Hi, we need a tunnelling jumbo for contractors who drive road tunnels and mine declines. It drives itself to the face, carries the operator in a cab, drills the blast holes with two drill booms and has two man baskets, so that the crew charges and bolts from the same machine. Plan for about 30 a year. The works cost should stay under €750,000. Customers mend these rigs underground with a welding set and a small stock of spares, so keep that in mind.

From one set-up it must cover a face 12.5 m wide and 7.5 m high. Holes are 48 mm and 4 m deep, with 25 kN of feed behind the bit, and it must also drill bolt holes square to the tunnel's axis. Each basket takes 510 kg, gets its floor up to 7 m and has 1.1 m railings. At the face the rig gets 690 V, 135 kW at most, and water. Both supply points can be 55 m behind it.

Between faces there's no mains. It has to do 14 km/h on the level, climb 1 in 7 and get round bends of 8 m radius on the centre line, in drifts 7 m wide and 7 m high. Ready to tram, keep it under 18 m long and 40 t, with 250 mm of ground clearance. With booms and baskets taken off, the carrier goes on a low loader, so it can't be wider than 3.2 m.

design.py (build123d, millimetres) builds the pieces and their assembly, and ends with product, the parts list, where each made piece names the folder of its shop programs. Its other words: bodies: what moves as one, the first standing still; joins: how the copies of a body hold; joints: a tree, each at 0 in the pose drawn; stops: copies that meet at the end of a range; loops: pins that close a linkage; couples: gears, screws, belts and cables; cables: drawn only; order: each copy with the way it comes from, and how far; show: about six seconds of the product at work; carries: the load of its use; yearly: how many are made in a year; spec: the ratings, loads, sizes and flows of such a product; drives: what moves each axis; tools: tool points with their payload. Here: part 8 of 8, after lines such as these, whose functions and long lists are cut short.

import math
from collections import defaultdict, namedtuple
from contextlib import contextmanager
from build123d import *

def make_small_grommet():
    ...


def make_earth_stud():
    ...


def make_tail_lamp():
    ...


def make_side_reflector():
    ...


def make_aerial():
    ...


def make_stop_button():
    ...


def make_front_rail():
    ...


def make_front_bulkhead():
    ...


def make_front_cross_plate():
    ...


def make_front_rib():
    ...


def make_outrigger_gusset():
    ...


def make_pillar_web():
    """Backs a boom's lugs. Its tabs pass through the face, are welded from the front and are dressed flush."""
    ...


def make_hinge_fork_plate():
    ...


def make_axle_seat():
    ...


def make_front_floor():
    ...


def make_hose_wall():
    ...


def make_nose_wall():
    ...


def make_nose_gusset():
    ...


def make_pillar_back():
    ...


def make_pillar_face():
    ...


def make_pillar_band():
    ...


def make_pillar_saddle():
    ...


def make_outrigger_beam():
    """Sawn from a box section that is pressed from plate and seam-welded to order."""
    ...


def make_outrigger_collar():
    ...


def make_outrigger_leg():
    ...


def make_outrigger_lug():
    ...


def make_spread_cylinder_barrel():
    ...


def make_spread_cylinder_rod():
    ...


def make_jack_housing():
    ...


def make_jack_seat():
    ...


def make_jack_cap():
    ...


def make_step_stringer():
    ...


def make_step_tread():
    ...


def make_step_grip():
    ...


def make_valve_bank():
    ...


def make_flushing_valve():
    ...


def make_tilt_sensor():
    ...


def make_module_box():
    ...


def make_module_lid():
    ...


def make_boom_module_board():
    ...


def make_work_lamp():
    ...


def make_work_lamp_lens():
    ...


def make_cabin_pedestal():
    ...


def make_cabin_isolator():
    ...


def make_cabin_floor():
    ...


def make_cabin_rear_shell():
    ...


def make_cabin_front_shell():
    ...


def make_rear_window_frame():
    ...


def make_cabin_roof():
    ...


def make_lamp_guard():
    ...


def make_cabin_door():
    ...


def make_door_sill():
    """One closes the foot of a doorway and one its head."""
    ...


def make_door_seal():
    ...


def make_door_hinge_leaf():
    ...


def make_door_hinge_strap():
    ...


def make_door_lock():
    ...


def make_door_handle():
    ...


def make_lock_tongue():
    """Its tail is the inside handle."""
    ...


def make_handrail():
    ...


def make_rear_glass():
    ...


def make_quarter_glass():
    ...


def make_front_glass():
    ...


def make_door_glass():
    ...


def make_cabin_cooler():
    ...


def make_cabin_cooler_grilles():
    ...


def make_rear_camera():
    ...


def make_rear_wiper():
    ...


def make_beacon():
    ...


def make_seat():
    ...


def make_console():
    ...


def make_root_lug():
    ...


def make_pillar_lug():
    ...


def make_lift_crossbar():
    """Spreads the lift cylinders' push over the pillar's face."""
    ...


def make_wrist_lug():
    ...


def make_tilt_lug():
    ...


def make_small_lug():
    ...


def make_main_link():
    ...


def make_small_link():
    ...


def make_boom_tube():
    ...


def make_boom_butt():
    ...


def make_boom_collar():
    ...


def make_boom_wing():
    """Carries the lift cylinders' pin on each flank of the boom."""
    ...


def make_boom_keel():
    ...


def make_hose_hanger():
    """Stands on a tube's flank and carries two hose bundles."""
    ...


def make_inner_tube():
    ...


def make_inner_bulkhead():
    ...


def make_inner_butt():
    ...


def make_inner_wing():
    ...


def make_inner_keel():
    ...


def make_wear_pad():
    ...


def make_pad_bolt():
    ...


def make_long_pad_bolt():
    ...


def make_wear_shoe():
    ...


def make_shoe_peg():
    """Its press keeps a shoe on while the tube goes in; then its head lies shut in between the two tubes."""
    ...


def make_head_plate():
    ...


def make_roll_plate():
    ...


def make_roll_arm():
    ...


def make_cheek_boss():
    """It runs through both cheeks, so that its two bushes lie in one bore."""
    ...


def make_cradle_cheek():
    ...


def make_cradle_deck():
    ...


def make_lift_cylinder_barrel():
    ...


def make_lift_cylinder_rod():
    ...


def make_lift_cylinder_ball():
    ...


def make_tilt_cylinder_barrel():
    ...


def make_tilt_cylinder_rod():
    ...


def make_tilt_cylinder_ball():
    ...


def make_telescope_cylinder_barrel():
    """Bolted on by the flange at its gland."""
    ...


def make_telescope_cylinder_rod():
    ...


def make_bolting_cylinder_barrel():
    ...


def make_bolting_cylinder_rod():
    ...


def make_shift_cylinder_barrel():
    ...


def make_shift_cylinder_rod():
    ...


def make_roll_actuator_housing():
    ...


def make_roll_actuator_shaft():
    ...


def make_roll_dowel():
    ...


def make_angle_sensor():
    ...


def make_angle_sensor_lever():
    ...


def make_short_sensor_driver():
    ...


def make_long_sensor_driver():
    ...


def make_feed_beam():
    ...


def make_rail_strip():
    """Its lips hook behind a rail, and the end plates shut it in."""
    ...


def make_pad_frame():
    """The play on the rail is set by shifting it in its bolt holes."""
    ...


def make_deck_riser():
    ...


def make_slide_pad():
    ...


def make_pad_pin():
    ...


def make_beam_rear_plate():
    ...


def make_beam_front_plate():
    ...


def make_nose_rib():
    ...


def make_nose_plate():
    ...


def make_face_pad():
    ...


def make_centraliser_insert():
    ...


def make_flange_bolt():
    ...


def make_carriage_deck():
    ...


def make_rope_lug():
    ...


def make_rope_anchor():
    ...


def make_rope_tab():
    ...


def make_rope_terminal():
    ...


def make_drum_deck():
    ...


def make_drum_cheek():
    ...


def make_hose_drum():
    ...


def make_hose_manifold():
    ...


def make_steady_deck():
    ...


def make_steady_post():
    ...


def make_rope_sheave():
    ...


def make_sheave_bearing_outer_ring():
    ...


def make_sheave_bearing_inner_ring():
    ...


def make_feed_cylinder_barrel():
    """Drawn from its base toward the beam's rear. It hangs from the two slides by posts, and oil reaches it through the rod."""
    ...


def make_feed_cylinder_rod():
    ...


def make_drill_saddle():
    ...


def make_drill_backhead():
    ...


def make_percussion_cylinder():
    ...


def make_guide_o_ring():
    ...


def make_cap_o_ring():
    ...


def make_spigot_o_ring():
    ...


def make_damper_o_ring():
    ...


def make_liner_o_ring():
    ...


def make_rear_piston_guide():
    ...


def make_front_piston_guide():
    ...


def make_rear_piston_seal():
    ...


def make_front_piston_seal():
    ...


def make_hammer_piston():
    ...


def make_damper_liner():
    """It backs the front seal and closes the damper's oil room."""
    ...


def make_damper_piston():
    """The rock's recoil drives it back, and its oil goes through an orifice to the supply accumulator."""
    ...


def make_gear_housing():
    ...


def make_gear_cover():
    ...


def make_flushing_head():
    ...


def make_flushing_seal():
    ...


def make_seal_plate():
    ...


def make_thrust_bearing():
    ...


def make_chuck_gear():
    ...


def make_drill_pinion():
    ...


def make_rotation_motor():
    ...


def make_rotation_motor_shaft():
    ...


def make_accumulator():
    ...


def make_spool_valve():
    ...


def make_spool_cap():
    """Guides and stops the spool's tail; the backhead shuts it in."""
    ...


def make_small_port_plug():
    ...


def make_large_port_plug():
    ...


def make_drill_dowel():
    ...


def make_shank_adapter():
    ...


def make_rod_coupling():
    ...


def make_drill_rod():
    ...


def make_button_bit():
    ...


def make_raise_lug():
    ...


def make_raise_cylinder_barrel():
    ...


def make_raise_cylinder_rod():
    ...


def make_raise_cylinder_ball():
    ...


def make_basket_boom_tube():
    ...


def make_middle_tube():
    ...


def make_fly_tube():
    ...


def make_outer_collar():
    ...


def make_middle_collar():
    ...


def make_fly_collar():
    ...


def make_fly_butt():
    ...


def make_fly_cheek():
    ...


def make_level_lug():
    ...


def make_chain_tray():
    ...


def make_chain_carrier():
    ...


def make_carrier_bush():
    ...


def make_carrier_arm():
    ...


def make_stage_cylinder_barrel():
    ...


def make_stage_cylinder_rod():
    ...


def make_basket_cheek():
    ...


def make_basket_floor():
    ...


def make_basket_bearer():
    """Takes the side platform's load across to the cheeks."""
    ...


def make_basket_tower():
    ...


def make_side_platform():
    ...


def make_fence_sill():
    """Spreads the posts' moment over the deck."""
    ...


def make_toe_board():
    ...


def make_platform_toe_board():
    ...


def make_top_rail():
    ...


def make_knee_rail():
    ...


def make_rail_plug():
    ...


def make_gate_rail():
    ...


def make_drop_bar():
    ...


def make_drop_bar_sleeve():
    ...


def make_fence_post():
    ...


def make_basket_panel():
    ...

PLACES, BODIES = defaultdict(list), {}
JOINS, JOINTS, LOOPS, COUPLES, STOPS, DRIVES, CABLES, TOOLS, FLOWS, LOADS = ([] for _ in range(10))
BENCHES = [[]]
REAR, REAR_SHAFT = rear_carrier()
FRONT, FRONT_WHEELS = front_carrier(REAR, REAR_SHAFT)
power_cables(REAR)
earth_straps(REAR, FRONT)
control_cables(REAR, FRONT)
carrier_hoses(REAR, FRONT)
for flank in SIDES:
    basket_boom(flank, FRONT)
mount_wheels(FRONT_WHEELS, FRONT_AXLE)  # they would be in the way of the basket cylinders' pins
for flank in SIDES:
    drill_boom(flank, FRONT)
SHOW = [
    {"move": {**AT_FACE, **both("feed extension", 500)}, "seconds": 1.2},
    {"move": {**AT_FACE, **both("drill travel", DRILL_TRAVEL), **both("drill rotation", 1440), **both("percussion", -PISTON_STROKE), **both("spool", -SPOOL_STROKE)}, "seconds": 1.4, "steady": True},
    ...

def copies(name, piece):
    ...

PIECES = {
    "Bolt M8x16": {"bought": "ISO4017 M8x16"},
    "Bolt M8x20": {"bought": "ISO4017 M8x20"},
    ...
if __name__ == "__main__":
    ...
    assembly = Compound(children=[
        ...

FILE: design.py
        *copies("Small grommet", make_small_grommet()),  # Small grommet
        *copies("Earth stud", make_earth_stud()),  # Earth stud
        *copies("Tail lamp", make_tail_lamp()),  # Tail lamp
        *copies("Side reflector", make_side_reflector()),  # Side reflector
        *copies("Aerial", make_aerial()),  # Aerial
        *copies("Stop button", make_stop_button()),  # Stop button
        *copies("Front rail", make_front_rail()),  # Front rail
        *copies("Front bulkhead", make_front_bulkhead()),  # Front bulkhead
        *copies("Front cross plate", make_front_cross_plate()),  # Front cross plate
        *copies("Front rib", make_front_rib()),  # Front rib
        *copies("Outrigger gusset", make_outrigger_gusset()),  # Outrigger gusset
        *copies("Pillar web", make_pillar_web()),  # Pillar web
        *copies("Hinge fork plate", make_hinge_fork_plate()),  # Hinge fork plate
        *copies("Axle seat", make_axle_seat()),  # Axle seat
        *copies("Front floor", make_front_floor()),  # Front floor
        *copies("Hose wall", make_hose_wall()),  # Hose wall
        *copies("Nose wall", make_nose_wall()),  # Nose wall
        *copies("Nose gusset", make_nose_gusset()),  # Nose gusset
        *copies("Pillar back", make_pillar_back()),  # Pillar back
        *copies("Pillar face", make_pillar_face()),  # Pillar face
        *copies("Pillar band", make_pillar_band()),  # Pillar band
        *copies("Pillar saddle", make_pillar_saddle()),  # Pillar saddle
        *copies("Outrigger beam", make_outrigger_beam()),  # Outrigger beam
        *copies("Outrigger collar", make_outrigger_collar()),  # Outrigger collar
        *copies("Outrigger leg", make_outrigger_leg()),  # Outrigger leg
        *copies("Outrigger lug", make_outrigger_lug()),  # Outrigger lug
        *copies("Spread cylinder barrel", make_spread_cylinder_barrel()),  # Spread cylinder barrel
        *copies("Spread cylinder rod", make_spread_cylinder_rod()),  # Spread cylinder rod
        *copies("Jack housing", make_jack_housing()),  # Jack housing
        *copies("Jack seat", make_jack_seat()),  # Jack seat
        *copies("Jack cap", make_jack_cap()),  # Jack cap
        *copies("Step stringer", make_step_stringer()),  # Step stringer
        *copies("Step tread", make_step_tread()),  # Step tread
        *copies("Step grip", make_step_grip()),  # Step grip
        *copies("Valve bank", make_valve_bank()),  # Valve bank
        *copies("Flushing valve", make_flushing_valve()),  # Flushing valve
        *copies("Tilt sensor", make_tilt_sensor()),  # Tilt sensor
        *copies("Module box", make_module_box()),  # Module box
        *copies("Module lid", make_module_lid()),  # Module lid
        *copies("Boom module board", make_boom_module_board()),  # Boom module board
        *copies("Work lamp", make_work_lamp()),  # Work lamp
        *copies("Work lamp lens", make_work_lamp_lens()),  # Work lamp lens
        *copies("Cabin pedestal", make_cabin_pedestal()),  # Cabin pedestal
        *copies("Cabin isolator", make_cabin_isolator()),  # Cabin isolator
        *copies("Cabin floor", make_cabin_floor()),  # Cabin floor
        *copies("Cabin rear shell", make_cabin_rear_shell()),  # Cabin rear shell
        *copies("Cabin front shell", make_cabin_front_shell()),  # Cabin front shell
        *copies("Rear window frame", make_rear_window_frame()),  # Rear window frame
        *copies("Cabin roof", make_cabin_roof()),  # Cabin roof
        *copies("Lamp guard", make_lamp_guard()),  # Lamp guard
        *copies("Cabin door", make_cabin_door()),  # Cabin door
        *copies("Door sill", make_door_sill()),  # Door sill
        *copies("Door seal", make_door_seal()),  # Door seal
        *copies("Door hinge leaf", make_door_hinge_leaf()),  # Door hinge leaf
        *copies("Door hinge strap", make_door_hinge_strap()),  # Door hinge strap
        *copies("Door lock", make_door_lock()),  # Door lock
        *copies("Door handle", make_door_handle()),  # Door handle
        *copies("Lock tongue", make_lock_tongue()),  # Lock tongue
        *copies("Handrail", make_handrail()),  # Handrail
        *copies("Rear glass", make_rear_glass()),  # Rear glass
        *copies("Quarter glass", make_quarter_glass()),  # Quarter glass
        *copies("Front glass", make_front_glass()),  # Front glass
        *copies("Door glass", make_door_glass()),  # Door glass
        *copies("Cabin cooler", make_cabin_cooler()),  # Cabin cooler
        *copies("Cabin cooler grilles", make_cabin_cooler_grilles()),  # Cabin cooler grilles
        *copies("Rear camera", make_rear_camera()),  # Rear camera
        *copies("Rear wiper", make_rear_wiper()),  # Rear wiper
        *copies("Beacon", make_beacon()),  # Beacon
        *copies("Seat", make_seat()),  # Seat
        *copies("Console", make_console()),  # Console
        *copies("Root lug", make_root_lug()),  # Root lug
        *copies("Pillar lug", make_pillar_lug()),  # Pillar lug
        *copies("Lift crossbar", make_lift_crossbar()),  # Lift crossbar
        *copies("Wrist lug", make_wrist_lug()),  # Wrist lug
        *copies("Tilt lug", make_tilt_lug()),  # Tilt lug
        *copies("Small lug", make_small_lug()),  # Small lug
        *copies("Main link", make_main_link()),  # Main link
        *copies("Small link", make_small_link()),  # Small link
        *copies("Boom tube", make_boom_tube()),  # Boom tube
        *copies("Boom butt", make_boom_butt()),  # Boom butt
        *copies("Boom collar", make_boom_collar()),  # Boom collar
        *copies("Boom wing", make_boom_wing()),  # Boom wing
        *copies("Boom keel", make_boom_keel()),  # Boom keel
        *copies("Hose hanger", make_hose_hanger()),  # Hose hanger
        *copies("Inner tube", make_inner_tube()),  # Inner tube
        *copies("Inner bulkhead", make_inner_bulkhead()),  # Inner bulkhead
        *copies("Inner butt", make_inner_butt()),  # Inner butt
        *copies("Inner wing", make_inner_wing()),  # Inner wing
        *copies("Inner keel", make_inner_keel()),  # Inner keel
        *copies("Wear pad", make_wear_pad()),  # Wear pad
        *copies("Pad bolt", make_pad_bolt()),  # Pad bolt
        *copies("Long pad bolt", make_long_pad_bolt()),  # Long pad bolt
        *copies("Wear shoe", make_wear_shoe()),  # Wear shoe
        *copies("Shoe peg", make_shoe_peg()),  # Shoe peg
        *copies("Head plate", make_head_plate()),  # Head plate
        *copies("Roll plate", make_roll_plate()),  # Roll plate
        *copies("Roll arm", make_roll_arm()),  # Roll arm
        *copies("Cheek boss", make_cheek_boss()),  # Cheek boss
        *copies("Cradle cheek", make_cradle_cheek()),  # Cradle cheek
        *copies("Cradle deck", make_cradle_deck()),  # Cradle deck
        *copies("Lift cylinder barrel", make_lift_cylinder_barrel()),  # Lift cylinder barrel
        *copies("Lift cylinder rod", make_lift_cylinder_rod()),  # Lift cylinder rod
        *copies("Lift cylinder ball", make_lift_cylinder_ball()),  # Lift cylinder ball
        *copies("Tilt cylinder barrel", make_tilt_cylinder_barrel()),  # Tilt cylinder barrel
        *copies("Tilt cylinder rod", make_tilt_cylinder_rod()),  # Tilt cylinder rod
        *copies("Tilt cylinder ball", make_tilt_cylinder_ball()),  # Tilt cylinder ball
        *copies("Telescope cylinder barrel", make_telescope_cylinder_barrel()),  # Telescope cylinder barrel
        *copies("Telescope cylinder rod", make_telescope_cylinder_rod()),  # Telescope cylinder rod
        *copies("Bolting cylinder barrel", make_bolting_cylinder_barrel()),  # Bolting cylinder barrel
        *copies("Bolting cylinder rod", make_bolting_cylinder_rod()),  # Bolting cylinder rod
        *copies("Shift cylinder barrel", make_shift_cylinder_barrel()),  # Shift cylinder barrel
        *copies("Shift cylinder rod", make_shift_cylinder_rod()),  # Shift cylinder rod
        *copies("Roll actuator housing", make_roll_actuator_housing()),  # Roll actuator housing
        *copies("Roll actuator shaft", make_roll_actuator_shaft()),  # Roll actuator shaft
        *copies("Roll dowel", make_roll_dowel()),  # Roll dowel
        *copies("Angle sensor", make_angle_sensor()),  # Angle sensor
        *copies("Angle sensor lever", make_angle_sensor_lever()),  # Angle sensor lever
        *copies("Short sensor driver", make_short_sensor_driver()),  # Short sensor driver
        *copies("Long sensor driver", make_long_sensor_driver()),  # Long sensor driver
        *copies("Feed beam", make_feed_beam()),  # Feed beam
        *copies("Rail strip", make_rail_strip()),  # Rail strip
        *copies("Pad frame", make_pad_frame()),  # Pad frame
        *copies("Deck riser", make_deck_riser()),  # Deck riser
        *copies("Slide pad", make_slide_pad()),  # Slide pad
        *copies("Pad pin", make_pad_pin()),  # Pad pin
        *copies("Beam rear plate", make_beam_rear_plate()),  # Beam rear plate
        *copies("Beam front plate", make_beam_front_plate()),  # Beam front plate
        *copies("Nose rib", make_nose_rib()),  # Nose rib
        *copies("Nose plate", make_nose_plate()),  # Nose plate
        *copies("Face pad", make_face_pad()),  # Face pad
        *copies("Centraliser insert", make_centraliser_insert()),  # Centraliser insert
        *copies("Flange bolt", make_flange_bolt()),  # Flange bolt
        *copies("Carriage deck", make_carriage_deck()),  # Carriage deck
        *copies("Rope lug", make_rope_lug()),  # Rope lug
        *copies("Rope anchor", make_rope_anchor()),  # Rope anchor
        *copies("Rope tab", make_rope_tab()),  # Rope tab
        *copies("Rope terminal", make_rope_terminal()),  # Rope terminal
        *copies("Drum deck", make_drum_deck()),  # Drum deck
        *copies("Drum cheek", make_drum_cheek()),  # Drum cheek
        *copies("Hose drum", make_hose_drum()),  # Hose drum
        *copies("Hose manifold", make_hose_manifold()),  # Hose manifold
        *copies("Steady deck", make_steady_deck()),  # Steady deck
        *copies("Steady post", make_steady_post()),  # Steady post
        *copies("Rope sheave", make_rope_sheave()),  # Rope sheave
        *copies("Sheave bearing outer ring", make_sheave_bearing_outer_ring()),  # Sheave bearing outer ring
        *copies("Sheave bearing inner ring", make_sheave_bearing_inner_ring()),  # Sheave bearing inner ring
        *copies("Feed cylinder barrel", make_feed_cylinder_barrel()),  # Feed cylinder barrel
        *copies("Feed cylinder rod", make_feed_cylinder_rod()),  # Feed cylinder rod
        *copies("Drill saddle", make_drill_saddle()),  # Drill saddle
        *copies("Drill backhead", make_drill_backhead()),  # Drill backhead
        *copies("Percussion cylinder", make_percussion_cylinder()),  # Percussion cylinder
        *copies("Guide O-ring", make_guide_o_ring()),  # Guide O-ring
        *copies("Cap O-ring", make_cap_o_ring()),  # Cap O-ring
        *copies("Spigot O-ring", make_spigot_o_ring()),  # Spigot O-ring
        *copies("Damper O-ring", make_damper_o_ring()),  # Damper O-ring
        *copies("Liner O-ring", make_liner_o_ring()),  # Liner O-ring
        *copies("Rear piston guide", make_rear_piston_guide()),  # Rear piston guide
        *copies("Front piston guide", make_front_piston_guide()),  # Front piston guide
        *copies("Rear piston seal", make_rear_piston_seal()),  # Rear piston seal
        *copies("Front piston seal", make_front_piston_seal()),  # Front piston seal
        *copies("Hammer piston", make_hammer_piston()),  # Hammer piston
        *copies("Damper liner", make_damper_liner()),  # Damper liner
        *copies("Damper piston", make_damper_piston()),  # Damper piston
        *copies("Gear housing", make_gear_housing()),  # Gear housing
        *copies("Gear cover", make_gear_cover()),  # Gear cover
        *copies("Flushing head", make_flushing_head()),  # Flushing head
        *copies("Flushing seal", make_flushing_seal()),  # Flushing seal
        *copies("Seal plate", make_seal_plate()),  # Seal plate
        *copies("Thrust bearing", make_thrust_bearing()),  # Thrust bearing
        *copies("Chuck gear", make_chuck_gear()),  # Chuck gear
        *copies("Drill pinion", make_drill_pinion()),  # Drill pinion
        *copies("Rotation motor", make_rotation_motor()),  # Rotation motor
        *copies("Rotation motor shaft", make_rotation_motor_shaft()),  # Rotation motor shaft
        *copies("Accumulator", make_accumulator()),  # Accumulator
        *copies("Spool valve", make_spool_valve()),  # Spool valve
        *copies("Spool cap", make_spool_cap()),  # Spool cap
        *copies("Small port plug", make_small_port_plug()),  # Small port plug
        *copies("Large port plug", make_large_port_plug()),  # Large port plug
        *copies("Drill dowel", make_drill_dowel()),  # Drill dowel
        *copies("Shank adapter", make_shank_adapter()),  # Shank adapter
        *copies("Rod coupling", make_rod_coupling()),  # Rod coupling
        *copies("Drill rod", make_drill_rod()),  # Drill rod
        *copies("Button bit", make_button_bit()),  # Button bit
        *copies("Raise lug", make_raise_lug()),  # Raise lug
        *copies("Raise cylinder barrel", make_raise_cylinder_barrel()),  # Raise cylinder barrel
        *copies("Raise cylinder rod", make_raise_cylinder_rod()),  # Raise cylinder rod
        *copies("Raise cylinder ball", make_raise_cylinder_ball()),  # Raise cylinder ball
        *copies("Basket boom tube", make_basket_boom_tube()),  # Basket boom tube
        *copies("Middle tube", make_middle_tube()),  # Middle tube
        *copies("Fly tube", make_fly_tube()),  # Fly tube
        *copies("Outer collar", make_outer_collar()),  # Outer collar
        *copies("Middle collar", make_middle_collar()),  # Middle collar
        *copies("Fly collar", make_fly_collar()),  # Fly collar
        *copies("Fly butt", make_fly_butt()),  # Fly butt
        *copies("Fly cheek", make_fly_cheek()),  # Fly cheek
        *copies("Level lug", make_level_lug()),  # Level lug
        *copies("Chain tray", make_chain_tray()),  # Chain tray
        *copies("Chain carrier", make_chain_carrier()),  # Chain carrier
        *copies("Carrier bush", make_carrier_bush()),  # Carrier bush
        *copies("Carrier arm", make_carrier_arm()),  # Carrier arm
        *copies("Stage cylinder barrel", make_stage_cylinder_barrel()),  # Stage cylinder barrel
        *copies("Stage cylinder rod", make_stage_cylinder_rod()),  # Stage cylinder rod
        *copies("Basket cheek", make_basket_cheek()),  # Basket cheek
        *copies("Basket floor", make_basket_floor()),  # Basket floor
        *copies("Basket bearer", make_basket_bearer()),  # Basket bearer
        *copies("Basket tower", make_basket_tower()),  # Basket tower
        *copies("Side platform", make_side_platform()),  # Side platform
        *copies("Fence sill", make_fence_sill()),  # Fence sill
        *copies("Toe board", make_toe_board()),  # Toe board
        *copies("Platform toe board", make_platform_toe_board()),  # Platform toe board
        *copies("Top rail", make_top_rail()),  # Top rail
        *copies("Knee rail", make_knee_rail()),  # Knee rail
        *copies("Rail plug", make_rail_plug()),  # Rail plug
        *copies("Gate rail", make_gate_rail()),  # Gate rail
        *copies("Drop bar", make_drop_bar()),  # Drop bar
        *copies("Drop bar sleeve", make_drop_bar_sleeve()),  # Drop bar sleeve
        *copies("Fence post", make_fence_post()),  # Fence post
        *copies("Basket panel", make_basket_panel()),  # Basket panel
    ])

product = {
    "name": "Tunnelling jumbo with two drill booms and two baskets",
    "yearly": 30,
    "pieces": {name: entry if "bought" in entry else {"folder": name.lower().replace(" ", "_"), **entry} for name, entry in PIECES.items()},
    "bodies": BODIES,
    "joins": JOINS,
    "joints": JOINTS,
    "loops": LOOPS,
    "couples": COUPLES,
    "drives": DRIVES,
    "tools": TOOLS,
    "order": BENCHES[0],
    "stops": STOPS,
    "show": SHOW,
    "carries": [{"on": [f"Basket floor-{n}"], "newtons": 5000} for n in (1, 2)],
    # 690 V, 160 A from the tunnel's switchboard: trailing cable 3 x 70 mm2, reel, slip ring, main cabinet. The cabinet's star-delta starters feed
    #   two power packs (55 kW, 58 A each, 25 mm2), the water booster (11 kW, 12 A, 4 mm2) and the compressor (7.5 kW, 9 A, 2.5 mm2).
    #   The cable's earth cores reach the cabinet's earth bar, and straps between studs bond both frames and the cabin to it.
    # 24 V, 80 A from the cabinet's supply or the alternator; the battery turns the starter. The cabinet's fuses feed the engine's controller, the gearbox, the carrier valve,
    #   the brake valve (5 A each, 1.5 mm2), the tail lamps and the console (60 A, 16 mm2). The console's fuse panel feeds, each by a cable of its own: the cabin cooler (25 A on 30 A),
    #   each valve bank (2.5 A on 5 A), each pillar and nose lamp (1.5 A on 3 A), each row of roof lamps with beacon, wiper and camera (7 A on 10 A) and each boom module (2.8 A on 5 A).
    #   A module's 4 A fuse carries only its four coils (2 A: water, air, mist, percussion enable) and that side's sensors and basket panel (0.8 A).
    # CAN runs from the cabinet to engine, gearbox and carrier valve, across the steering hinge to the console, and on to each boom module, its valve bank and, in the hose bundles,
    #   the drill boom's six angle and three length sensors, the basket boom's three angle and two length sensors, its panel, and the sensors of outrigger and jacks.
    #   The controller levels the baskets and keeps them apart. It runs booms, feeds and stages out only while the outriggers are spread, all four jacks bear and the
    #   tilt sensor reads under 3 degrees, and it lifts the jacks only when they are in again.
    # Oil, 210 bar (220 for the hammers): each power pack feeds one valve bank: 11 sections for drill boom and drill, 5 for the basket, 2 for outrigger and front jack.
    #   The gearbox's pump feeds the carrier valve (steering, two rear jacks, two reels, cooler fan) and charges the brake valve, whose oil releases the axles' spring brakes.
    #   Counterbalance valves hold the cylinders.
    # Water, 15 bar: reel, swivel, booster and oil coolers, flushing valves, boom bundles, flushing head, shank, rod and bit. Air with oil mist, 7 bar: compressor, both flushing valves, drills.
    # The stop buttons in the console, the baskets and the tail open the cabinet's two-channel relay. It drops the starters, the engine's fuel shut-off, the gearbox's solenoids,
    #   the valve banks' supply and the brake valve's two dump valves, so that the brakes go on.
    "cables": CABLES,
    "spec": {"grams": 31_000_000, "volts": 690, "watts": 135_000, "flows": FLOWS, "loads": LOADS},
}
